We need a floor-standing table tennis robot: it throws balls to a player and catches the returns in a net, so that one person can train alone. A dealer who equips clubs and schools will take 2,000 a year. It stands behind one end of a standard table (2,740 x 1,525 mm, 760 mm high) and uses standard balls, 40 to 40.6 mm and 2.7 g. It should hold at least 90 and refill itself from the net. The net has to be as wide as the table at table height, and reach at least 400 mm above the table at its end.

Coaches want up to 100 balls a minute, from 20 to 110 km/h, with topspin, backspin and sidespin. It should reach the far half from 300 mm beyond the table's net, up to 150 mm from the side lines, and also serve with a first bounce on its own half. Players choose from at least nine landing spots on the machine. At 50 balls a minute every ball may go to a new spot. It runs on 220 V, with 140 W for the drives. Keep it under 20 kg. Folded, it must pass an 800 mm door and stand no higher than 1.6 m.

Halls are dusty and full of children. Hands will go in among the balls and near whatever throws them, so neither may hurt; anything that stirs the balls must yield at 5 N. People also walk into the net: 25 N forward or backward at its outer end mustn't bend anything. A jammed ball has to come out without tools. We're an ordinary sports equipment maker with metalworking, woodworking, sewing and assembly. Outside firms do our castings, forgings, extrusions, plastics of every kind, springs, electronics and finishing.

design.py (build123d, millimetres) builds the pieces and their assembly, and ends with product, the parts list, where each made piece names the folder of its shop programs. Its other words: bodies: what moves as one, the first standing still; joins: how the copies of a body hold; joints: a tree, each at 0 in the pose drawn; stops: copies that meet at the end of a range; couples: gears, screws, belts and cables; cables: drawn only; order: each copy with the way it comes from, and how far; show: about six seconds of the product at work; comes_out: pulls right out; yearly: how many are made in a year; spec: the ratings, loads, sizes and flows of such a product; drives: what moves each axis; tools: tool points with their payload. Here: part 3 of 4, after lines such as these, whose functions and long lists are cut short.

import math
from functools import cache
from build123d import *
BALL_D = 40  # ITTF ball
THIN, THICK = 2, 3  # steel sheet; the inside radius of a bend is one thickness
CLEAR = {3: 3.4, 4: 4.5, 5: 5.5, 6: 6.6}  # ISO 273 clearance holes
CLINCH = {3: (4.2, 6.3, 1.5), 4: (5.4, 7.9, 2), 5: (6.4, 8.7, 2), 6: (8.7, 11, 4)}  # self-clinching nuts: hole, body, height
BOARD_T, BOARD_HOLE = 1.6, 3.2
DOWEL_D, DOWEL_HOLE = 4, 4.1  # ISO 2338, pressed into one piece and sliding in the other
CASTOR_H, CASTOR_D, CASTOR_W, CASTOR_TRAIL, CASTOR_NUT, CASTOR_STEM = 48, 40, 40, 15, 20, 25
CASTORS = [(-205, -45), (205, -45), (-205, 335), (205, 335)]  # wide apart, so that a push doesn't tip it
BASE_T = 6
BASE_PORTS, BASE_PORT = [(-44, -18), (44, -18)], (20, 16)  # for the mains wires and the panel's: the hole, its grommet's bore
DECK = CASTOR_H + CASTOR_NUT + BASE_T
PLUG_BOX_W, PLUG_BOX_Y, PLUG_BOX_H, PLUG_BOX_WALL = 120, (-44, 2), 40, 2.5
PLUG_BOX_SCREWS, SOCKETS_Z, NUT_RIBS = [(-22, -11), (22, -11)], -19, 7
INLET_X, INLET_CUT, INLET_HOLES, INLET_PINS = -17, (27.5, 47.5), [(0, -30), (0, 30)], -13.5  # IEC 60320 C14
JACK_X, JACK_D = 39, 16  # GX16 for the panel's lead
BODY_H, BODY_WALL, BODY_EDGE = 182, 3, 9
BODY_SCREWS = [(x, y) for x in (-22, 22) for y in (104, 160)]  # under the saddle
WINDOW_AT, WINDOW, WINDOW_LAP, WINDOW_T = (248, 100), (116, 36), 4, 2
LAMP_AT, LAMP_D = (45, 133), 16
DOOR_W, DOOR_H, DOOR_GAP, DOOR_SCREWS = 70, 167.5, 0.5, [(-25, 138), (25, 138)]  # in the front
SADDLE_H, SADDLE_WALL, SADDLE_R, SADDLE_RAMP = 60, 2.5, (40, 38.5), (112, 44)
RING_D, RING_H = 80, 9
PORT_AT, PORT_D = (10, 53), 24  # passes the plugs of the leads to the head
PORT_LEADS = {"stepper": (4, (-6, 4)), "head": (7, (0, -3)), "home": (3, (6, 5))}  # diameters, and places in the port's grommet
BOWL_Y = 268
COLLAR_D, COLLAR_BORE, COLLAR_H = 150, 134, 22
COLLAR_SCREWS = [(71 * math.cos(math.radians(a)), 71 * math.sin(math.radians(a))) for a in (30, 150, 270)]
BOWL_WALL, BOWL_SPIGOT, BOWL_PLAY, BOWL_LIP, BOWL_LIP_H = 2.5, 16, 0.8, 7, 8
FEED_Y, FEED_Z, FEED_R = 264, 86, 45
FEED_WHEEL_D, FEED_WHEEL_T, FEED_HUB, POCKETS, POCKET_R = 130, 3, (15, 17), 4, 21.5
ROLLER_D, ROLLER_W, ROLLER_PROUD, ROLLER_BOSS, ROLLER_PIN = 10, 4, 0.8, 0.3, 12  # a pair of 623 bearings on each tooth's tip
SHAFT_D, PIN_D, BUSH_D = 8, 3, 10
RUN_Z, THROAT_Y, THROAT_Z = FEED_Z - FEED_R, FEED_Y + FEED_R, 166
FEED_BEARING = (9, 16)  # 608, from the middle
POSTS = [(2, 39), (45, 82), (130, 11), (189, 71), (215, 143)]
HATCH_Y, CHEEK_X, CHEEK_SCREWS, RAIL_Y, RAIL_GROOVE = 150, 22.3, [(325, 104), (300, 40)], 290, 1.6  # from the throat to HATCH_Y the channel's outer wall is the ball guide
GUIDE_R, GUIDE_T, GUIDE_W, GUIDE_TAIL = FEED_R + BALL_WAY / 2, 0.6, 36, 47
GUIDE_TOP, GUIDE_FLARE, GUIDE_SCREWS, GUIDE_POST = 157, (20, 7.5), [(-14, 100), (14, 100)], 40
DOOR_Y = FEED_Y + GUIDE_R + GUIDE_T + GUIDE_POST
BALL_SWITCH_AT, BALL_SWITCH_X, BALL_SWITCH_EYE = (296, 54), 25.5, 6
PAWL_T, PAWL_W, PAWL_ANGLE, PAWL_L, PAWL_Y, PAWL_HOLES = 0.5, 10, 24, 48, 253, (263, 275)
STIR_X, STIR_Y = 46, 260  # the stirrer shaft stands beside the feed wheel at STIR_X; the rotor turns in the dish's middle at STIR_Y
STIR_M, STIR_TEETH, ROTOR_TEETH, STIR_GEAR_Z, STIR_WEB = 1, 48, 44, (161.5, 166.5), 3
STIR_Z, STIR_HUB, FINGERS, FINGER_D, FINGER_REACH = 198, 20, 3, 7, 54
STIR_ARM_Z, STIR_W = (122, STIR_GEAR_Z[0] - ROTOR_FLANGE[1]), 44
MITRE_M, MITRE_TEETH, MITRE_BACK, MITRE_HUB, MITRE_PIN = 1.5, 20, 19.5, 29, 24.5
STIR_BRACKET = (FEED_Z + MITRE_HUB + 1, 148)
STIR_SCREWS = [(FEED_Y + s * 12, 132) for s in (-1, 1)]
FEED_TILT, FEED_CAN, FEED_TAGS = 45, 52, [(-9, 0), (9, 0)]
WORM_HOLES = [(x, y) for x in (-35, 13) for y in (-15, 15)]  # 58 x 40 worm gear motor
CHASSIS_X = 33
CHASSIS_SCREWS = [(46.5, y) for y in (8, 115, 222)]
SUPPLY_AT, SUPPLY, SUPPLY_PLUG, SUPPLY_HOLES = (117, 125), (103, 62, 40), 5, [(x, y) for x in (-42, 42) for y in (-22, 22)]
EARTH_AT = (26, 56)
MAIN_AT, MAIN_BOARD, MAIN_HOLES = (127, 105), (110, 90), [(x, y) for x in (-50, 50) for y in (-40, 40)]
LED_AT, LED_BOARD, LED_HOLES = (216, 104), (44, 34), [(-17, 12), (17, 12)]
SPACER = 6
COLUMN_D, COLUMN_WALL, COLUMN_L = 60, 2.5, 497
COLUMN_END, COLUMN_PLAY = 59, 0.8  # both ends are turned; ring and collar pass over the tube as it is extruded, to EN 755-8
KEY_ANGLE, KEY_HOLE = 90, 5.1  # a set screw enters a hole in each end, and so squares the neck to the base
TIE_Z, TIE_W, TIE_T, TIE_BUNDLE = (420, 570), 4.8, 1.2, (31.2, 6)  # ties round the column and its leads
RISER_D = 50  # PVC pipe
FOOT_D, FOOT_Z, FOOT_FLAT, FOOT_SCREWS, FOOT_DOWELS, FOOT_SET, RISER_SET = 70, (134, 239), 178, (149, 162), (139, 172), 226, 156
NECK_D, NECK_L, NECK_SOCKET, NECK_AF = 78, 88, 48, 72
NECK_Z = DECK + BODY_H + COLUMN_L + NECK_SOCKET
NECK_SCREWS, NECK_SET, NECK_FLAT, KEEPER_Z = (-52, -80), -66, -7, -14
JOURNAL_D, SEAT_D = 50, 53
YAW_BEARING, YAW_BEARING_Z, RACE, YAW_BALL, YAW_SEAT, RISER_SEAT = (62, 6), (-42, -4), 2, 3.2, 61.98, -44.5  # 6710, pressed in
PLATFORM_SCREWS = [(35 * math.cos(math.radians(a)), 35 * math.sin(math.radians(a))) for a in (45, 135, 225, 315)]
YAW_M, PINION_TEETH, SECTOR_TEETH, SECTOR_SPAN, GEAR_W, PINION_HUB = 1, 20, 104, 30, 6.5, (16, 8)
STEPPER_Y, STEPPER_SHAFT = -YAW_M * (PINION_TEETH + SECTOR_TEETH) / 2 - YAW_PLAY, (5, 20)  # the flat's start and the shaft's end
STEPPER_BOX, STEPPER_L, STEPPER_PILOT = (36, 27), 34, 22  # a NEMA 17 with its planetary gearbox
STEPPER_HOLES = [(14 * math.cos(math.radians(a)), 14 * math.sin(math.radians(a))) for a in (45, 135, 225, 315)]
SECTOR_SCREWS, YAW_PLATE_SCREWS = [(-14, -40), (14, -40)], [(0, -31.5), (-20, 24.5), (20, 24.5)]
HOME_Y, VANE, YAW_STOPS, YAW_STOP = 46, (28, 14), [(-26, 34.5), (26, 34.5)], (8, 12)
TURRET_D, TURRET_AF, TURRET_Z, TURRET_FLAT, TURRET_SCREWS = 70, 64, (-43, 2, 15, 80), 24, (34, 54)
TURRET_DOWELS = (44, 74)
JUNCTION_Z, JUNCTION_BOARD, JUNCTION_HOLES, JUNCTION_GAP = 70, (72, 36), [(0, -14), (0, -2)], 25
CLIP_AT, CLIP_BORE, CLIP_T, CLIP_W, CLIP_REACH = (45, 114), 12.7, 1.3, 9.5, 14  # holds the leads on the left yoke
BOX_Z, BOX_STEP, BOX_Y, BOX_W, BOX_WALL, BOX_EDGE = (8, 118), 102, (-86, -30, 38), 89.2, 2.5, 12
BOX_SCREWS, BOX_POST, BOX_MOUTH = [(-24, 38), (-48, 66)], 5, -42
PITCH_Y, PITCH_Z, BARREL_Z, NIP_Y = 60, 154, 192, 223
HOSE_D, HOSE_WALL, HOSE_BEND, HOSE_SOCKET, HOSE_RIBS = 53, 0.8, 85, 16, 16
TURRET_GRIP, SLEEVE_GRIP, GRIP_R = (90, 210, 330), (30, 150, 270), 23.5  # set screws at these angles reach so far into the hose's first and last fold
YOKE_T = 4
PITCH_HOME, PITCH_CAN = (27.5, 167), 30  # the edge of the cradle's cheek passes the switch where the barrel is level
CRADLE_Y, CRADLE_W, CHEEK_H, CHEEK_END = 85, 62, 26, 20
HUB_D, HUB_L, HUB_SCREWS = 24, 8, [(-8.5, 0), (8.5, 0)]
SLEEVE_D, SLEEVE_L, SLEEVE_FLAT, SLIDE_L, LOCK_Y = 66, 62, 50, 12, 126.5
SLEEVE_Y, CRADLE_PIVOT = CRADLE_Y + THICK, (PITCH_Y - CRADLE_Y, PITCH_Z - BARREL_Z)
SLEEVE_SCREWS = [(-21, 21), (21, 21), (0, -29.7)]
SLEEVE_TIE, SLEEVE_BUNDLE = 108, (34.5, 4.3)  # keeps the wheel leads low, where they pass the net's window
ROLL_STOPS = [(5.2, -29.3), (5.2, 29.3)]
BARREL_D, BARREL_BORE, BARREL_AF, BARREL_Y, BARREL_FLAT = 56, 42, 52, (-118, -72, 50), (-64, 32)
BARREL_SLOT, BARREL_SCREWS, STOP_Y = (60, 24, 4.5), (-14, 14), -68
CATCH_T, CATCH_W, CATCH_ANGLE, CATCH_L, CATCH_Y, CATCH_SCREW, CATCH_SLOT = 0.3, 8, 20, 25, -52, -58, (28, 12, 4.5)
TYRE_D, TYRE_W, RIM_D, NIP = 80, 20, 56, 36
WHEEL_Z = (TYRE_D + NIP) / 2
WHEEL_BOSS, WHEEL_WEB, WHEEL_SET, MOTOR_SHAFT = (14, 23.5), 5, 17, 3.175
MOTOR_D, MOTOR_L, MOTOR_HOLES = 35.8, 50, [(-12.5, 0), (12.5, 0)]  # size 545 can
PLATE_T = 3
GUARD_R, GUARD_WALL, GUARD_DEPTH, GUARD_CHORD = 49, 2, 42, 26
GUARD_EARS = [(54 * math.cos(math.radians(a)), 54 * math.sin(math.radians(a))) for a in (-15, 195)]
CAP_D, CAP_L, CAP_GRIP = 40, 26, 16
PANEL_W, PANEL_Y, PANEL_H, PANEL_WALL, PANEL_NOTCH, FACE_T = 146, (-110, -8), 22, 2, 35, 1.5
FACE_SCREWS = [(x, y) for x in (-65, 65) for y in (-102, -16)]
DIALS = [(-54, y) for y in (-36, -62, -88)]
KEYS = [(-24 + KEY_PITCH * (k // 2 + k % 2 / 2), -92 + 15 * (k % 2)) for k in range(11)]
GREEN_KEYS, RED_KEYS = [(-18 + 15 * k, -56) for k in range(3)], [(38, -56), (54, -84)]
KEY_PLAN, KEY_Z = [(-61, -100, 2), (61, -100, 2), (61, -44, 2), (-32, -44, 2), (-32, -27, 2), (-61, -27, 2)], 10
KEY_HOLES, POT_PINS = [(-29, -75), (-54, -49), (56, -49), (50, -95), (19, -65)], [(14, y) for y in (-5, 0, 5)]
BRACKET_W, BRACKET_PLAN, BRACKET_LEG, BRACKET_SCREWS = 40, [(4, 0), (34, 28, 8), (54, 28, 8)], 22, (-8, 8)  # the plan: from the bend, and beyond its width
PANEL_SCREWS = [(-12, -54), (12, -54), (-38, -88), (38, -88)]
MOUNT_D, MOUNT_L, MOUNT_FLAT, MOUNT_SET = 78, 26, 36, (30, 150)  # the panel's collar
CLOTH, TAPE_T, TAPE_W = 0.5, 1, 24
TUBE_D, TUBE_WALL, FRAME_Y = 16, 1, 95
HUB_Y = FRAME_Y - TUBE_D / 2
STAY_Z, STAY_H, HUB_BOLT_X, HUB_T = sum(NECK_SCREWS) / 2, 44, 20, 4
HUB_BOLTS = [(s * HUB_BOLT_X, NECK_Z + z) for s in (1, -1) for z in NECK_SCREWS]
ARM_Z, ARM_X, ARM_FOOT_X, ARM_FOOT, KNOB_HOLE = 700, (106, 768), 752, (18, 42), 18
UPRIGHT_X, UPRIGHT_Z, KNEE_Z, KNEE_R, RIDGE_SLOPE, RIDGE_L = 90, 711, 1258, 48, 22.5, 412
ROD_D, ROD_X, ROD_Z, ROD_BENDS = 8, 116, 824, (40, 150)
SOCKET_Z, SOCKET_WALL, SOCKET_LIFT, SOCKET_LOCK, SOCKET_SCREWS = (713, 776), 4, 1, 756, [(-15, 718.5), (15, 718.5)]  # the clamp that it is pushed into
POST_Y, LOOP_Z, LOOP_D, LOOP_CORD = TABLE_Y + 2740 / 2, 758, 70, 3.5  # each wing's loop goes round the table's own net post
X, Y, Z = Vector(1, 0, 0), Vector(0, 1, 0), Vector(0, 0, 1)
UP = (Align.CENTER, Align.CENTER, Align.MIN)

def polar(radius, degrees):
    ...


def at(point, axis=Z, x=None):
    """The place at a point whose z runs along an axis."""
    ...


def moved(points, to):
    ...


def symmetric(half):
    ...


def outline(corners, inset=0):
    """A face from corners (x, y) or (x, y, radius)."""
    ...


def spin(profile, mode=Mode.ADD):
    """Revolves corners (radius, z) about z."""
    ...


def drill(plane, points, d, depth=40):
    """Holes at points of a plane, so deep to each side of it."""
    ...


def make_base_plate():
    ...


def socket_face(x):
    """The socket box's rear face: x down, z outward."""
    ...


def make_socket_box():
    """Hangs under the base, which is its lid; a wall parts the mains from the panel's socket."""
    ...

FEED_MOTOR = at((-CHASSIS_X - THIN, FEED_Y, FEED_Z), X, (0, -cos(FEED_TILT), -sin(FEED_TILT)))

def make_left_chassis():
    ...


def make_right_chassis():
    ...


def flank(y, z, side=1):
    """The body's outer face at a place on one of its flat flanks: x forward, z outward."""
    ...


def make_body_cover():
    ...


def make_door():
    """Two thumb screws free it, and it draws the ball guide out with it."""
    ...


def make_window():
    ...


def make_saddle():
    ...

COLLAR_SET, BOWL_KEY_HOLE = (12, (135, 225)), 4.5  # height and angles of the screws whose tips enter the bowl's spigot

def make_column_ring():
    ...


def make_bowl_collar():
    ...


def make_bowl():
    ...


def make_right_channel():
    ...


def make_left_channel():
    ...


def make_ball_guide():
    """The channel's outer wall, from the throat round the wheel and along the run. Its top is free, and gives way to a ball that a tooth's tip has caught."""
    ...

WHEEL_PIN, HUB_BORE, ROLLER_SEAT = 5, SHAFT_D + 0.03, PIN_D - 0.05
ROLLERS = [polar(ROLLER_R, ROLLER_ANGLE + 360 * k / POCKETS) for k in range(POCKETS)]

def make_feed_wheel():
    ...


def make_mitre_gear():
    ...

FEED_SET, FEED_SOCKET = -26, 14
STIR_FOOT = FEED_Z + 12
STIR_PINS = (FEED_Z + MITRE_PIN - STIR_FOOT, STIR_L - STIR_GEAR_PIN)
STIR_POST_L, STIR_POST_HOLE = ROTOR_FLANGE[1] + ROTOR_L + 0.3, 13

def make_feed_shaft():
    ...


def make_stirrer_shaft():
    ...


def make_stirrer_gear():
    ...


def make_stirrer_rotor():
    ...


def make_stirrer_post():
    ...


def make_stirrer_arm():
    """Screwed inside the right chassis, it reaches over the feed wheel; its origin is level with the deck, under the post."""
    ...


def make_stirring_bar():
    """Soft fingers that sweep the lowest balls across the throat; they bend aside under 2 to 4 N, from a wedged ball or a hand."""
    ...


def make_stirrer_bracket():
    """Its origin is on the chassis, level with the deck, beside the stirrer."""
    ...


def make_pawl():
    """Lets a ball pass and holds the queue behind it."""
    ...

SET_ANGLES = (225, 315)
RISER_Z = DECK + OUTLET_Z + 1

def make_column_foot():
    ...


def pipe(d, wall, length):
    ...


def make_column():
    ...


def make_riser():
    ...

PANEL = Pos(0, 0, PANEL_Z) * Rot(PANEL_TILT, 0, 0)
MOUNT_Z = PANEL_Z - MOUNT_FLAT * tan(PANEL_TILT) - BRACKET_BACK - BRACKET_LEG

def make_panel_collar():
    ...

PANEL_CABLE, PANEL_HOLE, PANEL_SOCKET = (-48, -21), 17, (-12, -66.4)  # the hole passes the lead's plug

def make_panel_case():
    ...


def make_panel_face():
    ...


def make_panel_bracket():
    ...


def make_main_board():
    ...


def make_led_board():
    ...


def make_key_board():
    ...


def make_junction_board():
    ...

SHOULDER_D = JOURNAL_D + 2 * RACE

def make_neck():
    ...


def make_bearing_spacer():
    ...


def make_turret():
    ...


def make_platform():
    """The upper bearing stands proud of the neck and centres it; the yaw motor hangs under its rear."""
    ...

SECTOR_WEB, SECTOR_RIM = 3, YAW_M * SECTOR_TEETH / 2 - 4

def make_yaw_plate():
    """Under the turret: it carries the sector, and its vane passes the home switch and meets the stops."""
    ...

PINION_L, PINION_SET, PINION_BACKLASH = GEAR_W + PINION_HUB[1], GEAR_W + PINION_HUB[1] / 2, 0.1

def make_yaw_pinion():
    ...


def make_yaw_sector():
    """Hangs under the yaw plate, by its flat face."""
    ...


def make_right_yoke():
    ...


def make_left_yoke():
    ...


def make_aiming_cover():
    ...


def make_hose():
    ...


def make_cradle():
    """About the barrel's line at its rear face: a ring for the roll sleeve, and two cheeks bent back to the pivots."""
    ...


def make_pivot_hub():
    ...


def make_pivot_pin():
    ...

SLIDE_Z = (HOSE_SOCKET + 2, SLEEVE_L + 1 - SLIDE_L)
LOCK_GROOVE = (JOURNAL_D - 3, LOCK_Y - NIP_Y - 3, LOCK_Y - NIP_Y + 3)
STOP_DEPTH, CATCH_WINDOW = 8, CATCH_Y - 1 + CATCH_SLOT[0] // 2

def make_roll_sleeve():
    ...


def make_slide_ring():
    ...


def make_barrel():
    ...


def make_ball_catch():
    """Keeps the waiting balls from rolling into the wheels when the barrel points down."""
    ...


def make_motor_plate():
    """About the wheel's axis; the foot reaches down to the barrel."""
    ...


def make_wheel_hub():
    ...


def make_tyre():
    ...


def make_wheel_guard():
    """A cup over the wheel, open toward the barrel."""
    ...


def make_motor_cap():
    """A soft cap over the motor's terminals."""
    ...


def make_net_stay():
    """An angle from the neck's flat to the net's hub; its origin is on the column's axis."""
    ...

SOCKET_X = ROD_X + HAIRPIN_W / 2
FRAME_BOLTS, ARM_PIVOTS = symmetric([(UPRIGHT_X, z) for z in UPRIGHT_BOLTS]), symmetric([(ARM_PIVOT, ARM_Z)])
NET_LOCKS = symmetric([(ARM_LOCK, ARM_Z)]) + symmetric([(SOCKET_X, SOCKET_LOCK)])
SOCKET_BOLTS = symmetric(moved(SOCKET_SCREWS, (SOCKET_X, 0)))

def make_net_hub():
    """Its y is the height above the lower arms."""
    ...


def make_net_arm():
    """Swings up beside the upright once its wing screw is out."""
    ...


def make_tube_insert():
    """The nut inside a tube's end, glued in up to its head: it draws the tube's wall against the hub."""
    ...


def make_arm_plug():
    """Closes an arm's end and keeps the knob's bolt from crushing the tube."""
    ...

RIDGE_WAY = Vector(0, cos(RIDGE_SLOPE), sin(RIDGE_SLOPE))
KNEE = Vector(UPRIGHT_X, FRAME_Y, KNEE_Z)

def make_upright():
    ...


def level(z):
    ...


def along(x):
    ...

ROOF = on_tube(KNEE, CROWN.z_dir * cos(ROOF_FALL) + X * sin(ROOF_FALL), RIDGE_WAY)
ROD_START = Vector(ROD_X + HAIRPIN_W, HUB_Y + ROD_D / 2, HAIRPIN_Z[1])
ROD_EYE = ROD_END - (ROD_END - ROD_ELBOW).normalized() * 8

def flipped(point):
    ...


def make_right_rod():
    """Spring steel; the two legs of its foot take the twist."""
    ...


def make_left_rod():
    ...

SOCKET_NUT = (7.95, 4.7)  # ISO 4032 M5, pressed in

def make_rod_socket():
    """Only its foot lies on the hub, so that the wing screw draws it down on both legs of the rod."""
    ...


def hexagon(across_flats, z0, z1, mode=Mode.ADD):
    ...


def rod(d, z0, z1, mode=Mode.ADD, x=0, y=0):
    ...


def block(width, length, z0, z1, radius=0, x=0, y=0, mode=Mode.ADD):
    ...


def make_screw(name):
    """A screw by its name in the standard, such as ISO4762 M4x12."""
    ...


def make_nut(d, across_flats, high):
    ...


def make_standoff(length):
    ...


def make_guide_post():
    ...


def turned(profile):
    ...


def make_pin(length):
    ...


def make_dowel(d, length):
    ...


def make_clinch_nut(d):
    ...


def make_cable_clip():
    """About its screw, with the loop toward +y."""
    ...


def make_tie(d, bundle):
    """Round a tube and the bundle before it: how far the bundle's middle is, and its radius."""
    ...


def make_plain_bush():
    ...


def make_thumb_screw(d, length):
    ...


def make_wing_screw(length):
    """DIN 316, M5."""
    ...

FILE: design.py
CASTOR_AXLE = Vector(CASTOR_TRAIL, 0, CASTOR_D / 2 - CASTOR_H)


def make_castor_stem():
    with BuildPart() as stem:
        spin([(0, -25), (3.5, -25), (3.5, 0), (4, 0), (4, CASTOR_STEM - 1), (3, CASTOR_STEM), (0, CASTOR_STEM)])
        hexagon(13, -3, 0)
    return stem.part


def make_castor_hood():
    axle = at(CASTOR_AXLE, Y, X)
    with BuildPart() as hood:
        with BuildSketch(Plane.XZ):
            with Locations((CASTOR_AXLE.X, CASTOR_AXLE.Z)):
                Circle(CASTOR_D / 2 + 3)
                Rectangle(150, 150, rotation=35, align=(Align.CENTER, Align.MAX), mode=Mode.SUBTRACT)
        extrude(amount=CASTOR_W / 2 - 0.5, both=True)
        rod(17, -28, -3.1)
        block(13, 20, CASTOR_AXLE.Z + 15, CASTOR_AXLE.Z + 18, 2, CASTOR_TRAIL + 18)
        with Locations(axle * Pos(0, 0, -CASTOR_W / 2), axle * Pos(0, 0, 7.5)):
            Cylinder(CASTOR_D / 2 + 1, CASTOR_W / 2 - 7.5, align=UP, mode=Mode.SUBTRACT)
        with Locations(axle):
            Cylinder(12, 15)
            Cylinder(3.05, 15, mode=Mode.SUBTRACT)
        rod(7.1, -25.1, 0, Mode.SUBTRACT)
    return hood.part


def make_castor_wheels():
    """The twin wheels on their axle."""
    r, w = CASTOR_D / 2, CASTOR_W / 2
    half = [(3, 7.6), (r, 7.6, 2.5), (r, w, 2.5), (r - 6, w), (r - 6, w - 1.5), (6, w - 1.5), (6, w), (0, w)]
    return turned(half + [(c[0], -c[1], *c[2:]) for c in half[::-1]])


def make_worm_gearbox():
    with BuildPart() as box:
        block(58, 40, -33, 0, 3, -11)
        rod(13, 0, 1)
        rod(SHAFT_D + 0.1, -25, 1, Mode.SUBTRACT)
        drill(Plane.XY, WORM_HOLES, 4, 6.5)
    return box.part


def make_worm_can(length, tags=()):
    """The motor on the gearbox's end, z away from it."""
    with BuildPart() as can:
        spin([(0, 0), (15.75, 0), (15.75, length, 1.5), (5, length), (5, length + 3), (0, length + 3)])
        for x, y in tags:
            block(0.5, 2.8, length, length + 7, x=x, y=y)
    return can.part


def make_encoder_cap():
    return turned([(5.1, 0), (12, 0), (11.5, 9, 2), (0, 9), (0, 3.1), (5.1, 3.1)])


def make_worm_shaft():
    with BuildPart() as shaft:
        spin([(0, -24.9), (4, -24.9), (4, 14.6), (3.6, 15), (0, 15)])
        block(4, 8, 3, 15, x=5, mode=Mode.SUBTRACT)
    return shaft.part


def make_stepper():
    d, back = STEPPER_BOX[0], -STEPPER_BOX[1]
    with BuildPart() as motor:
        for z0, z1, corner in ((back - 8, back, 4.5), (back + 9 - STEPPER_L, back - 8, 6.5), (back - STEPPER_L, back + 9 - STEPPER_L, 4.5)):
            extrude(level(z0) * outline([(i * a, j * b) for i, j in ((1, 1), (-1, 1), (-1, -1), (1, -1)) for a, b in ((21.15, 21.15 - corner), (21.15 - corner, 21.15))[:: i * j]]), z1 - z0)
        block(8, 16, back - STEPPER_L, back + 9 - STEPPER_L, x=-23)  # the lead's plug
        rod(d, back, 0)
        rod(STEPPER_PILOT, 0, 2)
        rod(SHAFT_D + 0.1, -12, 2, Mode.SUBTRACT)
        drill(Plane.XY, STEPPER_HOLES, 3, 6)
    return motor.part


def make_stepper_shaft():
    with BuildPart() as shaft:
        spin([(0, -11.9), (SHAFT_D / 2, -11.9), (SHAFT_D / 2, STEPPER_SHAFT[1] - 0.4), (SHAFT_D / 2 - 0.4, STEPPER_SHAFT[1]), (0, STEPPER_SHAFT[1])])
        block(SHAFT_D, 2, *STEPPER_SHAFT, y=-SHAFT_D / 2, mode=Mode.SUBTRACT)
    return shaft.part


def make_wheel_motor():
    r = MOTOR_D / 2
    with BuildPart() as motor:
        spin([(0, -MOTOR_L - 3), (6.5, -MOTOR_L - 3), (6.5, -MOTOR_L), (r - 0.5, -MOTOR_L), (r - 0.5, 7 - MOTOR_L), (r, 7 - MOTOR_L), (r, 0, 0.9), (6.5, 0), (6.5, 4.5), (0, 4.5)])
        for x, _ in MOTOR_HOLES:
            block(0.5, 3.6, -MOTOR_L - 6, -MOTOR_L, x=x)  # terminal
        for y in (-r, r):
            block(12, 4, -18, -6, y=y, mode=Mode.SUBTRACT)  # cooling window
        rod(MOTOR_SHAFT + 0.04, -20, 5, Mode.SUBTRACT)
        drill(Plane.XY, MOTOR_HOLES, 3, 4)
    return motor.part


def make_wheel_motor_shaft():
    return turned([(0, -19.9), (MOTOR_SHAFT / 2, -19.9), (MOTOR_SHAFT / 2, 24.8), (1.4, 25), (0, 25)])


def make_supply():
    """Closed all round, with a shrouded plug at each end: mains at the rear, 24 V at the front."""
    length, width, high = SUPPLY
    with BuildPart() as supply:
        block(length, width, 0, high)
        block(length + 2 * SUPPLY_PLUG, 14, high / 2 - 5, high / 2 + 4)
        for k in range(9):
            block(3, width - 20, high - 1, high, x=9 * (k - 4), mode=Mode.SUBTRACT)  # vents
        drill(Plane.XY, SUPPLY_HOLES, 3, 4)
    return supply.part


def make_mains_inlet():
    with BuildPart() as inlet:
        extrude(outline(symmetric([(4, -34, 2), (15.5, -25.75, 2), (15.5, 25.75, 2), (4, 34, 2)])), 3)
        block(*[v - 0.4 for v in INLET_CUT], -19, 0, 2)
        for x in (-7, 0, 7):
            block(0.8, 4.8, -26, -19, x=x, y=INLET_PINS)  # tabs, for insulated flag receptacles
        block(24, 16, -14, 3, 2, y=INLET_PINS, mode=Mode.SUBTRACT)
        block(22, 7, 3, 4, 1, y=0.3)  # fuse drawer
        drill(Plane.XY, INLET_HOLES, CLEAR[3])
    return inlet.part


def make_mains_rocker():
    with BuildPart() as rocker:
        extrude(Plane.XZ.offset(-14) * outline([(-8, 3), (8, 3), (8, 8), (0, 5.5), (-8, 5)]), 6, both=True)
    return rocker.part


def make_cord_socket():
    """An angled C13 connector."""
    with BuildPart() as socket:
        block(24.06, 16.06, -13, 5, 2)
        block(26, 32, 5, 22, 4, y=-7)
        with Locations(at((0, -23, 13), -Y)):
            Cone(6.5, 4.5, 16, align=UP)
    return socket.part


def make_mains_plug():
    with BuildPart() as plug:
        spin([(0, 0), (18.4, 0), (18.4, 18), (16, 30, 6), (0, 30)])
        for y in (-9.5, 9.5):
            rod(4.8, 30, 49, y=y)
        with Locations(at((14, 0, 8), X)):
            Cone(6.5, 4.5, 24, align=UP)
    return plug.part


def make_lamp():
    with BuildPart() as lamp:
        spin([(0, -22), (LAMP_D / 2, -22), (LAMP_D / 2, 0), (9, 0), (9, 1.4), (8.4, 2), (7, 2), (6.5, 3.8, 1.2), (0, 3.8)])
        for y in (-3, 3):
            block(2.8, 0.5, -26, -22, y=y)  # terminal
    return lamp.part


def make_grommet(hole, wall, bores):
    """bores: diameters and places. Where they are narrower than a plug, the grommet is slit to them."""
    r = hole / 2
    with BuildPart() as grommet:
        spin([(0, -1.5), (r + 1.8, -1.5, 0.6), (r + 1.8, 0), (r, 0), (r, wall), (r + 1, wall), (r - 0.2, wall + 1.3), (0, wall + 1.3)])
        for d, place in bores:
            drill(Plane.XY, [place], d)
            if d < r:
                with Locations(Pos(*place) * Rot(0, 0, math.degrees(math.atan2(place[1], place[0])))):
                    Box(hole, 0.2, 4 * wall, align=(Align.MIN, Align.CENTER, Align.CENTER), mode=Mode.SUBTRACT)
    return grommet.part


JACK_FRONT, JACK_BACK, JACK_PLUG = 11.5, 12, 39


def make_panel_socket():
    return turned([(0, -JACK_BACK), (4.3, -JACK_BACK), (4.3, -7.5), (8, -7.5), (8, -2.5), (9.5, -2.5), (9.5, 0), (JACK_D / 2, 0), (JACK_D / 2, JACK_FRONT - 0.4), (7.6, JACK_FRONT), (6.6, JACK_FRONT), (6.6, 1), (0, 1)])


def make_panel_plug():
    ring = [(6.45, JACK_FRONT), (JACK_D / 2, JACK_FRONT), (JACK_D / 2, 5), (9.5, 5), (9.5, 15), (8.5, 15)]
    return turned([(0, 1.1), (6.45, 1.1), *ring, (8.5, JACK_PLUG - 10), (5.5, JACK_PLUG - 7), (5.5, JACK_PLUG + 1), (0, JACK_PLUG + 1)])


def make_switch():
    """An M8 barrel, with its face at z = 0."""
    return turned([(0, -30), (4, -30), (4, -0.5), (3.5, 0), (0, 0)])


def make_earth_terminal():
    with BuildPart() as terminal:
        rod(8.5, 0, 0.8)
        block(8, 4, 0, 0.8, x=6)
        with Locations(at((7.8, 0, 2.45), X)):
            Cylinder(2.45, 10.5, align=UP)
        rod(4.3, 0, 1, Mode.SUBTRACT)
    return terminal.part


def make_potentiometer():
    with BuildPart() as pot:
        spin([(0, -8.5), (8.25, -8.5), (8.25, 0), (3.5, 0), (3.5, 7), (3, 7), (3, 15), (0, 15)])
        block(10, 14, -3, -1.5, x=10)
        for x, y in POT_PINS:
            block(0.5, 1, KEY_Z + BOARD_T - PANEL_H, -3, x=x, y=y)
    return pot.part


def make_dial():
    with BuildPart() as dial:
        spin([(2.98, 0), (6.5, 0), (6, 15, 1), (0, 15), (0, 12), (2.98, 12)])
        rod(7.4, 0, 3, Mode.SUBTRACT)
        with PolarLocations(6.9, 12):
            Cylinder(1, 15, align=UP, mode=Mode.SUBTRACT)
    return dial.part


def make_key(cap):
    with BuildPart() as key:
        block(6, 6, 0, 3.5)
        spin([(0, 3.5), (1.75, 3.5), (1.75, 8), (cap / 2, 8), (cap / 2, 15, 1), (0, 15)])
    return key.part


def make_yaw_race(outer):
    with BuildPart() as race:
        add(pipe(YAW_BEARING[0] if outer else SHOULDER_D, RACE, YAW_BEARING[1]))
        with Locations((0, 0, YAW_BEARING[1] / 2)):
            Torus((YAW_BEARING[0] + JOURNAL_D) / 4, YAW_BALL / 2 + (0 if outer else 0.02), mode=Mode.ADD if outer else Mode.SUBTRACT)
    return race.part


def make_tube_plug():
    grip = TUBE_D / 2 - TUBE_WALL + 0.02
    return turned([(grip - 1.5, -10), (grip - 0.5, -10), (grip, -8), (grip, 0), (TUBE_D / 2, 0), (TUBE_D / 2, 4, 2), (0, 4), (0, 1), (grip - 1.5, 1)])


def make_loop():
    with BuildPart() as loop:
        Torus(LOOP_D / 2, LOOP_CORD / 2)
    return loop.part


def make_ball():
    with BuildPart() as ball:
        Sphere(BALL_D / 2)
    return ball.part


# ---------------------------------------------------------------- places

ON_DECK = Pos(0, 0, DECK)
ON_BODY = Pos(0, 0, DECK + BODY_H)
ON_NECK = Pos(0, 0, NECK_Z)
FLIP = Rot(0, 180, 0)
PLATE_X = CHASSIS_X + THIN
FEED = ON_DECK * at((0, FEED_Y, FEED_Z), X, Z)
STIRRER = ON_DECK * Pos(STIR_X, FEED_Y, 0) * Rot(0, 0, 180 / MITRE_TEETH)
STIR_GEAR = STIRRER * Pos(0, 0, STIR_GEAR_Z[1]) * FLIP
STIR_LINE = math.degrees(math.atan2(FEED_Y - STIR_Y, STIR_X))
ROTOR = ON_DECK * Pos(0, STIR_Y, 0) * Rot(0, 0, STIR_LINE + ((STIR_LINE + 180 - 180 / MITRE_TEETH) * STIR_TEETH + 180) / ROTOR_TEETH)
ROLLER_PLACES = [FEED * Pos(x, y, s * (FEED_WHEEL_T / 2 + ROLLER_BOSS + ROLLER_W / 2) - ROLLER_W / 2) for s in (1, -1) for x, y in ROLLERS]
COLLAR_PLACE = ON_BODY * Pos(0, BOWL_Y, 0)
LAMP = ON_DECK * flank(*LAMP_AT).location
UNDER_BASE = Pos(0, 0, DECK - BASE_T)
INLET = UNDER_BASE * socket_face(INLET_X).location
JACK = UNDER_BASE * socket_face(JACK_X).offset(-PLUG_BOX_WALL).location
DOOR = ON_DECK * at((0, DOOR_Y, 0), Y, -X)
BALL_SWITCH = ON_DECK * at((BALL_SWITCH_X, *BALL_SWITCH_AT), -X, Y)
YAW_PLATE = ON_NECK * Pos(0, 0, TURRET_Z[2] - THICK)
STEPPER = ON_NECK * Pos(0, STEPPER_Y, 0)
PINION_PLACE = STEPPER * Pos(0, 0, TURRET_Z[2] - THICK - GEAR_W)
HOSE_FOOT = ON_NECK * Pos(0, 0, TURRET_Z[3] - HOSE_SOCKET)
CLIP = ON_NECK * at((-TURRET_AF / 2 - YOKE_T, *CLIP_AT), -X, -Y)
JUNCTION = ON_NECK * at((0, -TURRET_D / 2 - JUNCTION_GAP, JUNCTION_Z), -Y, X)
PIVOTS = [ON_NECK * at((s * (CRADLE_W / 2 - THICK), PITCH_Y, PITCH_Z), X * -s, Y * s) for s in (1, -1)]
YOKE_X = TURRET_AF / 2 + YOKE_T
PITCH_MOTOR = ON_NECK * at((YOKE_X, PITCH_Y, PITCH_Z), -X, -Z)
WORM_CAN = at((-40, 0, -16.5), -X, Z)
SLEEVE = ON_NECK * at((0, SLEEVE_Y, BARREL_Z), Y, X)
NIP_PLACE = ON_NECK * at((0, NIP_Y, BARREL_Z), Y, X)
WHEELS = [ON_NECK * at((0, NIP_Y, BARREL_Z + s * WHEEL_Z), X * s, Y) for s in (1, -1)]
MOTORS = [wheel * Pos(0, 0, BARREL_AF / 2 + PLATE_T) * Rot(180, 0, 0) for wheel in WHEELS]

CASTOR_PLACES = [Pos(x, y, CASTOR_H) * Rot(0, 0, 270) for x, y in CASTORS]
MAINS_PLUG = Pos(-384, -417, 0)
CATCH = ON_NECK * at((BARREL_AF / 2 + CATCH_T, NIP_Y + CATCH_Y, BARREL_Z), X, -Y)
PANEL_MOUNT = Pos(0, 0, MOUNT_Z)
BALL_Y = NIP_Y - 16
SIDES = (1, -1)


def side(x, way=1):
    """On the body at x, facing that way, with y up or down."""
    return ON_DECK * at((x, 0, 0), X * way, Y)


def spots(place, points, z=0, turn=Location()):
    return [place * Pos(x, y, z) * turn for x, y in points]


def sideways(place, x, points, way):
    """Places at (y, z) on a face at x, looking along that way of x."""
    return [place * at((x, y, z), X * way, Y) for y, z in points]


def outward(place, z, degrees, radius):
    return place * at((*polar(radius, degrees), z), (*polar(1, degrees), 0))


def cross_pin(place, z, length):
    return place * at((0, -length / 2, z), Y)


def both(plane, thickness=CLOTH, lift=0):
    """A flat piece on the right facet, and turned over on the left one."""
    outer = plane.offset(lift + thickness)
    return [plane.offset(lift).location, at(flipped(outer.origin), -flipped(outer.z_dir), flipped(outer.x_dir))]


def pair(point, axis, x=None):
    point, axis = Vector(point), Vector(axis)
    return [at(point, axis, x), at(flipped(point), flipped(axis), x)]


# Set screws, and all screws on turning parts and on the head, are fitted with medium threadlocker; those of the hose and the bowl are only run in to their depth.
# The liquid cracks PC, ABS and PVC: the screws of the guards, the aiming cover, the riser and the hose have a dry nylon patch instead, and are only drawn snug.
SCREWS = {
    "Chassis screw": "ISO4762 M5x8", "Riser set screw": "ISO4026 M5x10", "Supply screw": "ISO7380 M3x5", "Feed motor screw": "ISO7380 M4x8", "Earth screw": "ISO7380 M4x6",
    "Feeder bolt": "ISO4762 M4x75", "Feed set screw": "ISO4026 M4x5", "Pawl screw": "ISO7380 M3x4", "Stirrer screw": "ISO7380 M4x8",
    "Foot screw": "ISO7380 M6x8", "Board screw": "ISO7380 M3x6", "Cover screw": "ISO7380 M4x8", "Inlet screw": "ISO7380 M3x10",
    "Collar screw": "ISO7380 M3x10", "Bowl set screw": "ISO4026 M4x10", "Column set screw": "ISO4026 M5x5", "Ring set screw": "ISO4026 M4x8",
    "Neck set screw": "ISO4026 M5x8", "Platform screw": "ISO7380 M3x10", "Stepper screw": "ISO7380 M3x8", "Keeper screw": "ISO7380 M5x12",
    "Sector screw": "ISO7380 M3x6", "Yaw plate screw": "ISO7380 M3x10", "Yoke screw": "ISO7380 M5x12", "Pitch motor screw": "ISO10642 M4x10",
    "Hub screw": "ISO10642 M3x10", "Pivot set screw": "ISO4026 M5x8", "Sleeve screw": "ISO7380 M3x10", "Roll stop screw": "ISO4762 M4x6",
    "Plate screw": "ISO7380 M4x8", "Wheel motor screw": "ISO7380 M3x6", "Wheel set screw": "ISO4026 M3x5", "Guard screw": "ISO7380 M3x5",
    "Junction screw": "ISO7380 M3x5", "Box screw": "ISO7380 M3x6", "Panel screw": "ISO7380 M4x8", "Bracket screw": "ISO7380 M4x8",
    "Key board screw": "TAPPING 2.9x9.5", "Face screw": "TAPPING 2.9x9.5", "Stay screw": "ISO7380 M5x8", "Net hub screw": "ISO7380 M5x10",
    "Frame bolt": "ISO7380 M5x16", "Rod bolt": "ISO7380 M4x8", "Knob bolt": "ISO7380 M5x30", "Bar screw": "ISO7380 M5x10",
    "Yaw stop screw": "ISO4762 M4x10", "Clip screw": "ISO7380 M4x6", "Roll keeper": "ISO7380 M5x8", "Catch screw": "ISO7380 M3x5", "Panel set screw": "ISO4026 M5x8",
    "Socket box screw": "ISO4762 M4x45", "Cheek screw": "TAPPING 2.9x9.5", "Guide screw": "ISO7380 M3x8", "Post screw": "ISO10642 M4x10", "Foot key": "ISO4026 M5x8",
    "Neck key": "ISO4026 M5x12", "Pinion set screw": "ISO4026 M4x5", "Hose set screw": "ISO4026 M4x8", "Arm pivot": "ISO7380 M5x25",
}  # fmt: skip


def screws(name, places):
    return [place * make_screw(SCREWS[name]) for place in places]


def copies(piece, places):
    return [place * piece for place in places]


if __name__ == "__main__":
    board_posts = moved(MAIN_HOLES, MAIN_AT) + moved(LED_HOLES, LED_AT)
    guide_posts = [ON_DECK * at((x, DOOR_Y - GUIDE_POST, z), Y) for x, z in GUIDE_SCREWS]
    rod_sockets = [at((s * SOCKET_X, HUB_Y, SOCKET_Z[0]), Y, -X) for s in SIDES]
    feed_bearings = [FEED * Pos(0, 0, z) for z in (-FEED_BEARING[1], FEED_BEARING[0])]
    feed_gear = FEED * Pos(0, 0, STIR_X) * Rot(180, 0, 0)
    pitch_home = ON_NECK * at((0.2 - TURRET_AF / 2, *PITCH_HOME), X)
    yaw_home = YAW_PLATE * Pos(0, HOME_Y, -1)
    yaw_bearings = [ON_NECK * Pos(0, 0, z) for z in YAW_BEARING_Z]
    pawl_holes = [(y, RUN_Z) for y in PAWL_HOLES]
    roll_keeper = outward(SLEEVE, LOCK_Y - SLEEVE_Y, 180, CRADLE_W / 2)
    ridge_end = KNEE + RIDGE_WAY * RIDGE_L
    assembly = Compound(children=[
        UNDER_BASE * make_base_plate(),  # Base plate-1
        *copies(make_castor_stem(), CASTOR_PLACES),  # Castor stem
        *copies(make_castor_hood(), CASTOR_PLACES),  # Castor hood
        *copies(make_castor_wheels(), [place * at(CASTOR_AXLE, Y) for place in CASTOR_PLACES]),  # Castor wheels
        *copies(make_nut(8, 13, CASTOR_NUT), CASTOR_PLACES),  # Castor nut
        *copies(make_grommet(BASE_PORT[0], BASE_T, [(BASE_PORT[1], (0, 0))]), spots(UNDER_BASE, BASE_PORTS)),  # Base grommet
        UNDER_BASE * make_socket_box(),  # Socket box-1
        *screws("Socket box screw", spots(UNDER_BASE, PLUG_BOX_SCREWS, -PLUG_BOX_H, FLIP)),  # Socket box screw
        JACK * make_panel_socket(),  # Panel socket-1
        JACK * Pos(0, 0, PLUG_BOX_WALL) * make_nut(JACK_D, 18, 2),  # Panel socket nut-1
        JACK * make_panel_plug(),  # Panel plug-1
        ON_DECK * make_left_chassis(),  # Left chassis-1
        ON_DECK * make_right_chassis(),  # Right chassis-1
        *screws("Chassis screw", spots(ON_DECK, symmetric(CHASSIS_SCREWS), THIN)),  # Chassis screw
        side(-CHASSIS_X) * Pos(*SUPPLY_AT) * Rot(0, 0, 180) * make_supply(),  # Supply-1
        *screws("Supply screw", sideways(ON_DECK, -PLATE_X, moved(SUPPLY_HOLES, SUPPLY_AT), -1)),  # Supply screw
        *copies(make_clinch_nut(4), sideways(ON_DECK, -CHASSIS_X, [EARTH_AT], 1)),  # Earth nut
        ON_DECK * at((-PLATE_X, *EARTH_AT), -X, -Z) * make_earth_terminal(),  # Earth terminal-1
        *copies(pipe(8, 1.85, 0.5), sideways(ON_DECK, -PLATE_X - 0.8, [EARTH_AT], -1)),  # Earth washer
        *screws("Earth screw", sideways(ON_DECK, -PLATE_X - 1.3, [EARTH_AT], -1)),  # Earth screw
        ON_DECK * FEED_MOTOR * make_worm_gearbox(),  # Feed gearbox-1
        ON_DECK * FEED_MOTOR * WORM_CAN * make_worm_can(FEED_CAN, FEED_TAGS),  # Feed motor-1
        FEED * Pos(0, 0, -PLATE_X) * make_worm_shaft(),  # Feed motor shaft-1
        *screws("Feed motor screw", spots(ON_DECK * FEED_MOTOR, WORM_HOLES, THIN)),  # Feed motor screw
        side(0) * make_left_channel(),  # Left channel-1
        side(0) * make_right_channel(),  # Right channel-1
        *screws("Feeder bolt", sideways(ON_DECK, PLATE_X, POSTS, 1)),  # Feeder bolt
        *copies(make_clinch_nut(4), sideways(ON_DECK, -PLATE_X, POSTS, -1)),  # Feeder nut
        *screws("Cheek screw", [place for s in SIDES for place in sideways(ON_DECK, s * PLATE_X, CHEEK_SCREWS, s)]),  # Cheek screw
        BALL_SWITCH * make_switch(),  # Ball switch-1
        ON_DECK * make_ball_guide(),  # Ball guide-1
        *copies(make_guide_post(), guide_posts),  # Guide post
        *screws("Guide screw", [post * end for end in (Pos(0, 0, -GUIDE_T) * FLIP, Pos(0, 0, GUIDE_POST + THIN)) for post in guide_posts]),  # Guide screw
        DOOR * make_door(),  # Door-1
        *copies(make_clinch_nut(4), spots(DOOR, DOOR_SCREWS, -THIN, FLIP)),  # Door nut
        *copies(make_thumb_screw(4, 8), spots(DOOR, DOOR_SCREWS, THIN)),  # Door screw
        *copies(pipe(22, 3.25, 7), feed_bearings),  # Feed bearing outer
        *copies(pipe(12.5, 2.25, 7), feed_bearings),  # Feed bearing inner
        FEED * make_feed_shaft(),  # Feed shaft-1
        *screws("Feed set screw", [outward(FEED, FEED_SET, 0, 8)]),  # Feed set screw
        FEED * make_feed_wheel(),  # Feed wheel-1
        *copies(make_dowel(PIN_D, ROLLER_PIN), spots(FEED, ROLLERS, -ROLLER_PIN / 2)),  # Roller pin
        *copies(pipe(ROLLER_D, 2.1, ROLLER_W), ROLLER_PLACES),  # Roller outer
        *copies(pipe(PIN_D + 2.2, 1.1, ROLLER_W), ROLLER_PLACES),  # Roller inner
        *copies(make_mitre_gear(), [feed_gear, STIRRER * Pos(0, 0, FEED_Z)]),  # Mitre gear
        *copies(make_pin(16), [cross_pin(FEED, WHEEL_PIN, 16), cross_pin(feed_gear, MITRE_PIN, 16), *[cross_pin(STIRRER, STIR_FOOT + z, 16) for z in STIR_PINS]]),  # Cross pin
        side(CHASSIS_X) * Pos(PAWL_Y, RUN_Z) * make_pawl(),  # Pawl-1
        *screws("Pawl screw", sideways(ON_DECK, CHASSIS_X - PAWL_T, pawl_holes, -1)),  # Pawl screw
        *copies(make_clinch_nut(3), sideways(ON_DECK, PLATE_X, pawl_holes, 1)),  # Pawl nut
        ON_DECK * Pos(PLATE_X, FEED_Y, 0) * make_stirrer_bracket(),  # Stirrer bracket-1
        *screws("Stirrer screw", sideways(ON_DECK, PLATE_X + THIN, STIR_SCREWS, 1)),  # Stirrer screw
        *copies(make_plain_bush(), [STIRRER * Pos(0, 0, STIR_BRACKET[0]) * FLIP, STIRRER * Pos(0, 0, STIR_BRACKET[1]), ON_NECK * at((-TURRET_AF / 2, PITCH_Y, PITCH_Z), X)]),  # Plain bush
        STIRRER * Pos(0, 0, STIR_FOOT) * make_stirrer_shaft(),  # Stirrer shaft-1
        STIR_GEAR * make_stirrer_gear(),  # Stirrer gear-1
        ON_DECK * Pos(0, STIR_Y, 0) * make_stirrer_arm(),  # Stirrer arm-1
        ON_DECK * Pos(0, STIR_Y, STIR_ARM_Z[1]) * make_stirrer_post(),  # Stirrer post-1
        *screws("Post screw", [ON_DECK * Pos(0, STIR_Y, STIR_ARM_Z[1] - THICK) * FLIP]),  # Post screw
        ROTOR * Pos(0, 0, STIR_GEAR_Z[0]) * make_stirrer_rotor(),  # Stirrer rotor-1
        ROTOR * Pos(0, 0, STIR_Z) * make_stirring_bar(),  # Stirring bar-1
        ON_DECK * Pos(0, STIR_Y, STIR_ARM_Z[1] + STIR_POST_L) * pipe(15, 4.85, 1),  # Bar washer-1
        *screws("Bar screw", [ON_DECK * Pos(0, STIR_Y, STIR_ARM_Z[1] + STIR_POST_L + 1)]),  # Bar screw
        ON_DECK * make_column_foot(),  # Column foot-1
        *copies(make_dowel(DOWEL_D, 10), [place for s in SIDES for place in sideways(ON_DECK, s * (PLATE_X + 0.5), [(0, z) for z in FOOT_DOWELS], -s)]),  # Foot dowel
        *screws("Foot screw", [place for s in SIDES for place in sideways(ON_DECK, s * PLATE_X, [(0, z) for z in FOOT_SCREWS], s)]),  # Foot screw
        *copies(pipe(CLINCH[3][0], 0.6, THIN + SPACER), sideways(ON_DECK, CHASSIS_X, board_posts, 1)),  # Board standoff
        side(PLATE_X + SPACER) * Pos(*MAIN_AT) * make_main_board(),  # Main board-1
        side(PLATE_X + SPACER) * Pos(*LED_AT) * make_led_board(),  # LED board-1
        *screws("Board screw", sideways(ON_DECK, PLATE_X + SPACER + BOARD_T, board_posts, 1)),  # Board screw
        ON_DECK * make_body_cover(),  # Body cover-1
        *copies(make_clinch_nut(4), spots(ON_BODY, BODY_SCREWS, -BODY_WALL - THIN, FLIP)),  # Cover nut
        *copies(pipe(9, 2.35, 0.8), spots(ON_BODY, BODY_SCREWS)),  # Cover washer
        *screws("Cover screw", spots(ON_BODY, BODY_SCREWS, 0.8)),  # Cover screw
        ON_BODY * Pos(*PORT_AT, -BODY_WALL) * make_grommet(PORT_D, BODY_WALL, PORT_LEADS.values()),  # Port grommet-1
        ON_DECK * flank(*WINDOW_AT).offset(-BODY_WALL - WINDOW_T).location * make_window(),  # Window-1
        LAMP * make_lamp(),  # Lamp-1
        LAMP * Pos(0, 0, -BODY_WALL - 2.5) * make_nut(LAMP_D, 19, 2.5),  # Lamp nut-1
        INLET * make_mains_inlet(),  # Mains inlet-1
        INLET * make_mains_rocker(),  # Mains rocker-1
        *screws("Inlet screw", spots(INLET, INLET_HOLES, 3)),  # Inlet screw
        *copies(make_nut(3, 5.5, 2.4), spots(INLET, INLET_HOLES, -PLUG_BOX_WALL - 2.4)),  # Inlet nut
        INLET * Pos(0, INLET_PINS, 0) * make_cord_socket(),  # Cord socket-1
        MAINS_PLUG * make_mains_plug(),  # Mains plug-1
        COLLAR_PLACE * make_bowl_collar(),  # Bowl collar-1
        *screws("Collar screw", spots(COLLAR_PLACE, COLLAR_SCREWS, -BODY_WALL, FLIP)),  # Collar screw
        COLLAR_PLACE * Pos(0, 0, COLLAR_H) * make_bowl(),  # Bowl-1
        *screws("Bowl set screw", [outward(COLLAR_PLACE, COLLAR_SET[0], angle, (COLLAR_D - BOWL_PLAY) / 2) for angle in COLLAR_SET[1]]),  # Bowl set screw
        Pos(0, 0, RISER_Z) * make_riser(),  # Riser-1
        *screws("Riser set screw", [outward(ON_DECK, RISER_SET, 270, RISER_D / 2 + 10)]),  # Riser set screw
        ON_BODY * make_column(),  # Column-1
        *screws("Column set screw", [outward(ON_DECK, FOOT_SET, angle, COLUMN_END / 2 + 5) for angle in SET_ANGLES]),  # Column set screw
        *screws("Foot key", [outward(ON_DECK, FOOT_SET, KEY_ANGLE, FOOT_D / 2)]),  # Foot key
        ON_BODY * make_saddle(),  # Saddle-1
        ON_BODY * Pos(0, 0, SADDLE_H) * make_column_ring(),  # Column ring-1
        *screws("Ring set screw", [outward(ON_BODY, SADDLE_H + RING_H / 2, 180, COLUMN_D / 2 + 8)]),  # Ring set screw
        *copies(make_tie(COLUMN_D, TIE_BUNDLE), [Pos(0, 0, z) for z in TIE_Z]),  # Column tie
        ON_NECK * make_neck(),  # Neck-1
        *screws("Neck set screw", [outward(ON_NECK, NECK_SET, angle, COLUMN_END / 2 + 8) for angle in SET_ANGLES]),  # Neck set screw
        *screws("Neck key", [outward(ON_NECK, NECK_SET, KEY_ANGLE, NECK_D / 2)]),  # Neck key
        *copies(make_yaw_race(True), yaw_bearings),  # Yaw bearing outer
        *copies(make_yaw_race(False), yaw_bearings),  # Yaw bearing inner
        ON_NECK * make_bearing_spacer(),  # Bearing spacer-1
        outward(ON_NECK, KEEPER_Z, 180, NECK_AF / 2 - 8) * make_pin(8),  # Spacer pin-1
        ON_NECK * make_platform(),  # Platform-1
        *screws("Platform screw", spots(ON_NECK, PLATFORM_SCREWS, THICK)),  # Platform screw
        STEPPER * make_stepper(),  # Yaw motor-1
        STEPPER * make_stepper_shaft(),  # Yaw motor shaft-1
        *screws("Stepper screw", spots(STEPPER, STEPPER_HOLES, THICK)),  # Stepper screw
        PINION_PLACE * make_yaw_pinion(),  # Yaw pinion-1
        *screws("Pinion set screw", [outward(PINION_PLACE, PINION_SET, 270, SHAFT_D / 2 - 1 + 5)]),  # Pinion set screw
        *copies(make_switch(), [yaw_home, pitch_home]),  # Home switch
        *copies(make_nut(8, 13, 4), [ON_NECK * Pos(0, HOME_Y, THICK), pitch_home * Pos(0, 0, -YOKE_T - 4.2), *sideways(ON_DECK, PLATE_X, [BALL_SWITCH_AT], 1), *sideways(ON_DECK, CHASSIS_X, [BALL_SWITCH_AT], -1)]),  # Switch nut
        *copies(pipe(YAW_STOP[0], 2, YAW_STOP[1]), spots(ON_NECK, YAW_STOPS, THICK)),  # Yaw stop
        *screws("Yaw stop screw", spots(ON_NECK, YAW_STOPS, 0, FLIP)),  # Yaw stop screw
        ON_NECK * make_turret(),  # Turret-1
        *copies(make_dowel(DOWEL_D, 8), [place for s in SIDES for place in sideways(ON_NECK, s * YOKE_X, [(0, z) for z in TURRET_DOWELS], -s)]),  # Yoke dowel
        *screws("Keeper screw", [outward(ON_NECK, KEEPER_Z, 0, NECK_AF / 2)]),  # Keeper screw
        YAW_PLATE * FLIP * make_yaw_sector(),  # Yaw sector-1
        *screws("Sector screw", spots(YAW_PLATE, SECTOR_SCREWS, -SECTOR_WEB, FLIP)),  # Sector screw
        YAW_PLATE * make_yaw_plate(),  # Yaw plate-1
        *screws("Yaw plate screw", spots(YAW_PLATE, YAW_PLATE_SCREWS, 0, FLIP)),  # Yaw plate screw
        CLIP * make_cable_clip(),  # Cable clip-1
        *screws("Clip screw", [CLIP * Pos(0, 0, 2)]),  # Clip screw
        ON_NECK * along(TURRET_AF / 2).location * make_right_yoke(),  # Right yoke-1
        ON_NECK * along(-YOKE_X).location * make_left_yoke(),  # Left yoke-1
        *screws("Yoke screw", [place for s in SIDES for place in sideways(ON_NECK, s * YOKE_X, [(0, z) for z in TURRET_SCREWS], s)]),  # Yoke screw
        *copies(make_standoff(JUNCTION_GAP), spots(JUNCTION, JUNCTION_HOLES, -JUNCTION_GAP)),  # Junction standoff
        JUNCTION * make_junction_board(),  # Junction board-1
        *screws("Junction screw", spots(JUNCTION, JUNCTION_HOLES, BOARD_T)),  # Junction screw
        *copies(make_standoff(BOX_POST), [place for s in SIDES for place in sideways(ON_NECK, s * YOKE_X, BOX_SCREWS, s)]),  # Box standoff
        ON_NECK * make_aiming_cover(),  # Aiming cover-1
        *screws("Box screw", [ON_NECK * at((s * (YOKE_X + BOX_POST + BOX_WALL + 0.1), y, z), X * s) for s in SIDES for y, z in BOX_SCREWS]),  # Box screw
        PITCH_MOTOR * make_worm_gearbox(),  # Pitch gearbox-1
        PITCH_MOTOR * WORM_CAN * make_worm_can(PITCH_CAN),  # Pitch motor-1
        PITCH_MOTOR * WORM_CAN * Pos(0, 0, PITCH_CAN) * make_encoder_cap(),  # Pitch encoder-1
        PITCH_MOTOR * make_worm_shaft(),  # Pitch motor shaft-1
        *screws("Pitch motor screw", spots(PITCH_MOTOR, WORM_HOLES, YOKE_T)),  # Pitch motor screw
        HOSE_FOOT * make_hose(),  # Hose-1
        *screws("Hose set screw", [outward(socket, HOSE_SOCKET / 2, angle, GRIP_R + 8) for socket, angles in ((HOSE_FOOT, TURRET_GRIP), (SLEEVE, SLEEVE_GRIP)) for angle in angles]),  # Hose set screw
        ON_NECK * Pos(0, CRADLE_Y, BARREL_Z) * make_cradle(),  # Cradle-1
        *copies(make_pivot_hub(), PIVOTS),  # Pivot hub
        *screws("Hub screw", [place for pivot in PIVOTS for place in spots(pivot, HUB_SCREWS, -THICK, FLIP)]),  # Hub screw
        PIVOTS[1] * Pos(0, 0, HUB_L) * FLIP * make_pivot_pin(),  # Pivot pin-1
        *screws("Pivot set screw", [outward(pivot, HUB_L / 2, 90, seat + 8) for pivot, seat in zip(PIVOTS, (3, 3.99))]),  # Pivot set screw
        SLEEVE * make_roll_sleeve(),  # Roll sleeve-1
        ON_NECK * at((0, SLEEVE_TIE, BARREL_Z), -Y, X) * make_tie(SLEEVE_D, SLEEVE_BUNDLE),  # Sleeve tie-1
        *screws("Sleeve screw", [ON_NECK * at((x, CRADLE_Y, BARREL_Z + z), -Y) for x, z in SLEEVE_SCREWS]),  # Sleeve screw
        *copies(make_slide_ring(), [SLEEVE * Pos(0, 0, z) for z in SLIDE_Z]),  # Slide ring
        *copies(make_pin(16), spots(SLEEVE, ROLL_STOPS, SLEEVE_L - STOP_DEPTH)),  # Roll stop pin
        outward(SLEEVE, LOCK_Y - SLEEVE_Y, 90, LOCK_GROOVE[0] / 2 + 12) * make_thumb_screw(5, 12),  # Roll lock-1
        roll_keeper * pipe(10, 2.35, 1),  # Keeper washer-1
        *screws("Roll keeper", [roll_keeper * Pos(0, 0, 1)]),  # Roll keeper
        NIP_PLACE * make_barrel(),  # Barrel-1
        CATCH * make_ball_catch(),  # Ball catch-1
        *screws("Catch screw", [CATCH * Pos(CATCH_Y - CATCH_SCREW, 0)]),  # Catch screw
        *screws("Roll stop screw", [outward(NIP_PLACE, STOP_Y, 180, BARREL_D / 2)]),  # Roll stop screw
        *copies(make_motor_plate(), [wheel * Pos(0, 0, BARREL_AF / 2) for wheel in WHEELS]),  # Motor plate
        *screws("Plate screw", [wheel * Pos(y, -WHEEL_Z, BARREL_AF / 2 + PLATE_T) for wheel in WHEELS for y in BARREL_SCREWS]),  # Plate screw
        *copies(make_wheel_motor(), MOTORS),  # Wheel motor
        *copies(make_wheel_motor_shaft(), MOTORS),  # Wheel motor shaft
        *screws("Wheel motor screw", [place for motor in MOTORS for place in spots(motor, MOTOR_HOLES, PLATE_T)]),  # Wheel motor screw
        *copies(make_motor_cap(), [motor * Pos(0, 0, CAP_GRIP - MOTOR_L) * Rot(180, 0, 0) for motor in MOTORS]),  # Motor cap
        *copies(make_wheel_hub(), WHEELS),  # Wheel hub
        *copies(make_tyre(), [wheel * Pos(0, 0, -TYRE_W / 2) for wheel in WHEELS]),  # Tyre
        *screws("Wheel set screw", [outward(wheel, WHEEL_SET, 0, MOTOR_SHAFT / 2 + 5) for wheel in WHEELS]),  # Wheel set screw
        *copies(make_wheel_guard(), [wheel * Pos(0, 0, BARREL_AF / 2) * FLIP for wheel in WHEELS]),  # Wheel guard
        *screws("Guard screw", [place for wheel in WHEELS for place in spots(wheel, GUARD_EARS, BARREL_AF / 2 - GUARD_WALL, FLIP)]),  # Guard screw
        ON_NECK * Pos(0, BALL_Y, BARREL_Z) * make_ball(),  # Ball-1
        PANEL * make_panel_case(),  # Panel case-1
        PANEL * Pos(*PANEL_CABLE) * make_grommet(PANEL_HOLE, PANEL_WALL, [(5, (0, 0))]),  # Grommet-1
        PANEL * make_panel_bracket(),  # Panel bracket-1
        *screws("Panel screw", spots(PANEL, PANEL_SCREWS, PANEL_WALL)),  # Panel screw
        *copies(make_clinch_nut(4), spots(PANEL, PANEL_SCREWS, -THICK, FLIP)),  # Panel nut
        PANEL_MOUNT * make_panel_collar(),  # Panel collar-1
        *screws("Panel set screw", [outward(PANEL_MOUNT, MOUNT_L / 2, angle, COLUMN_D / 2 + 8) for angle in MOUNT_SET]),  # Panel set screw
        *screws("Bracket screw", [PANEL_MOUNT * at((x, -MOUNT_FLAT - THICK, BRACKET_LEG / 2), -Y) for x in BRACKET_SCREWS]),  # Bracket screw
        PANEL * Pos(*PANEL_CABLE, PANEL_WALL + 1.3) * pipe(7, 1, 2.5),  # Lead tie-1
        PANEL * Pos(0, 0, KEY_Z) * make_key_board(),  # Key board-1
        *screws("Key board screw", spots(PANEL, KEY_HOLES, KEY_Z + BOARD_T)),  # Key board screw
        *copies(make_key(6.5), spots(PANEL, KEYS, KEY_Z + BOARD_T)),  # Landing key
        *copies(make_key(8.5), spots(PANEL, GREEN_KEYS, KEY_Z + BOARD_T)),  # Mode key
        *copies(make_key(8.5), spots(PANEL, RED_KEYS, KEY_Z + BOARD_T)),  # Run key
        PANEL * Pos(0, 0, PANEL_H) * make_panel_face(),  # Panel face-1
        *screws("Face screw", spots(PANEL, FACE_SCREWS, PANEL_H + FACE_T)),  # Face screw
        *copies(make_potentiometer(), spots(PANEL, DIALS, PANEL_H)),  # Potentiometer
        *copies(make_nut(7, 10, 2), spots(PANEL, DIALS, PANEL_H + FACE_T)),  # Potentiometer nut
        *copies(make_dial(), spots(PANEL, DIALS, PANEL_H + 4.2)),  # Dial
        *copies(make_net_stay(), [ON_NECK * Pos(0, 0, STAY_Z) * turn for turn in (Location(), FLIP)]),  # Net stay
        *screws("Stay screw", [place for s in SIDES for place in sideways(ON_NECK, s * (NECK_AF / 2 + THICK), [(0, z) for z in NECK_SCREWS], s)]),  # Stay screw
        at((0, HUB_Y, ARM_Z), -Y, X) * make_net_hub(),  # Net hub-1

        *screws("Net hub screw", [at((x, HUB_Y, z), Y) for x, z in HUB_BOLTS]),  # Net hub screw
        *copies(make_clinch_nut(5), [at((x, HUB_Y - HUB_T - THICK, z), -Y) for x, z in HUB_BOLTS]),  # Stay nut
        *copies(make_net_arm(), pair((ARM_X[0], FRAME_Y, ARM_Z), X, Z)),  # Net arm
        *copies(make_upright(), [Pos(s * UPRIGHT_X, FRAME_Y, UPRIGHT_Z) for s in SIDES]),  # Upright
        *copies(make_tube_insert(), pair((ARM_X[0], FRAME_Y, ARM_Z), X, Z) + pair((UPRIGHT_X, FRAME_Y, UPRIGHT_Z), Z, X)),  # Tube insert
        *screws("Frame bolt", [at((x, HUB_Y - HUB_T, z), -Y) for x, z in FRAME_BOLTS]),  # Frame bolt
        *copies(pipe(10, 2.35, 1), [at((x, HUB_Y - HUB_T, z), -Y) for x, z in ARM_PIVOTS]),  # Pivot washer
        *screws("Arm pivot", [at((x, HUB_Y - HUB_T - 1, z), -Y) for x, z in ARM_PIVOTS]),  # Arm pivot
        *copies(make_nut(5, 8, 2.5), [at((x, HUB_Y + TUBE_D, z), Y) for x, z in ARM_PIVOTS]),  # Pivot nut
        *copies(make_wing_screw(25), [at((x, HUB_Y - HUB_T, z), -Y, X) for x, z in NET_LOCKS]),  # Net lock
        *copies(make_arm_plug(), pair((ARM_X[1], FRAME_Y, ARM_Z), X, Z)),  # Arm plug
        *copies(make_tube_plug(), pair(ridge_end, RIDGE_WAY)),  # Tube plug
        Pos(ROD_START) * make_right_rod(),  # Right rod-1
        Pos(flipped(ROD_START)) * make_left_rod(),  # Left rod-1
        *copies(make_rod_socket(), rod_sockets),  # Rod socket
        *copies(make_nut(5, 8, SOCKET_NUT[1]), [socket * Pos(0, SOCKET_LOCK - SOCKET_Z[0], ROD_D + SOCKET_WALL) for socket in rod_sockets]),  # Socket nut
        *screws("Rod bolt", [at((x, HUB_Y + THICK, z), Y) for x, z in SOCKET_BOLTS]),  # Rod bolt
        *copies(make_thumb_screw(4, 8), pair(ROD_EYE + ROOF.z_dir * (ROD_D / 2 + TAPE_T), ROOF.z_dir)),  # Corner screw
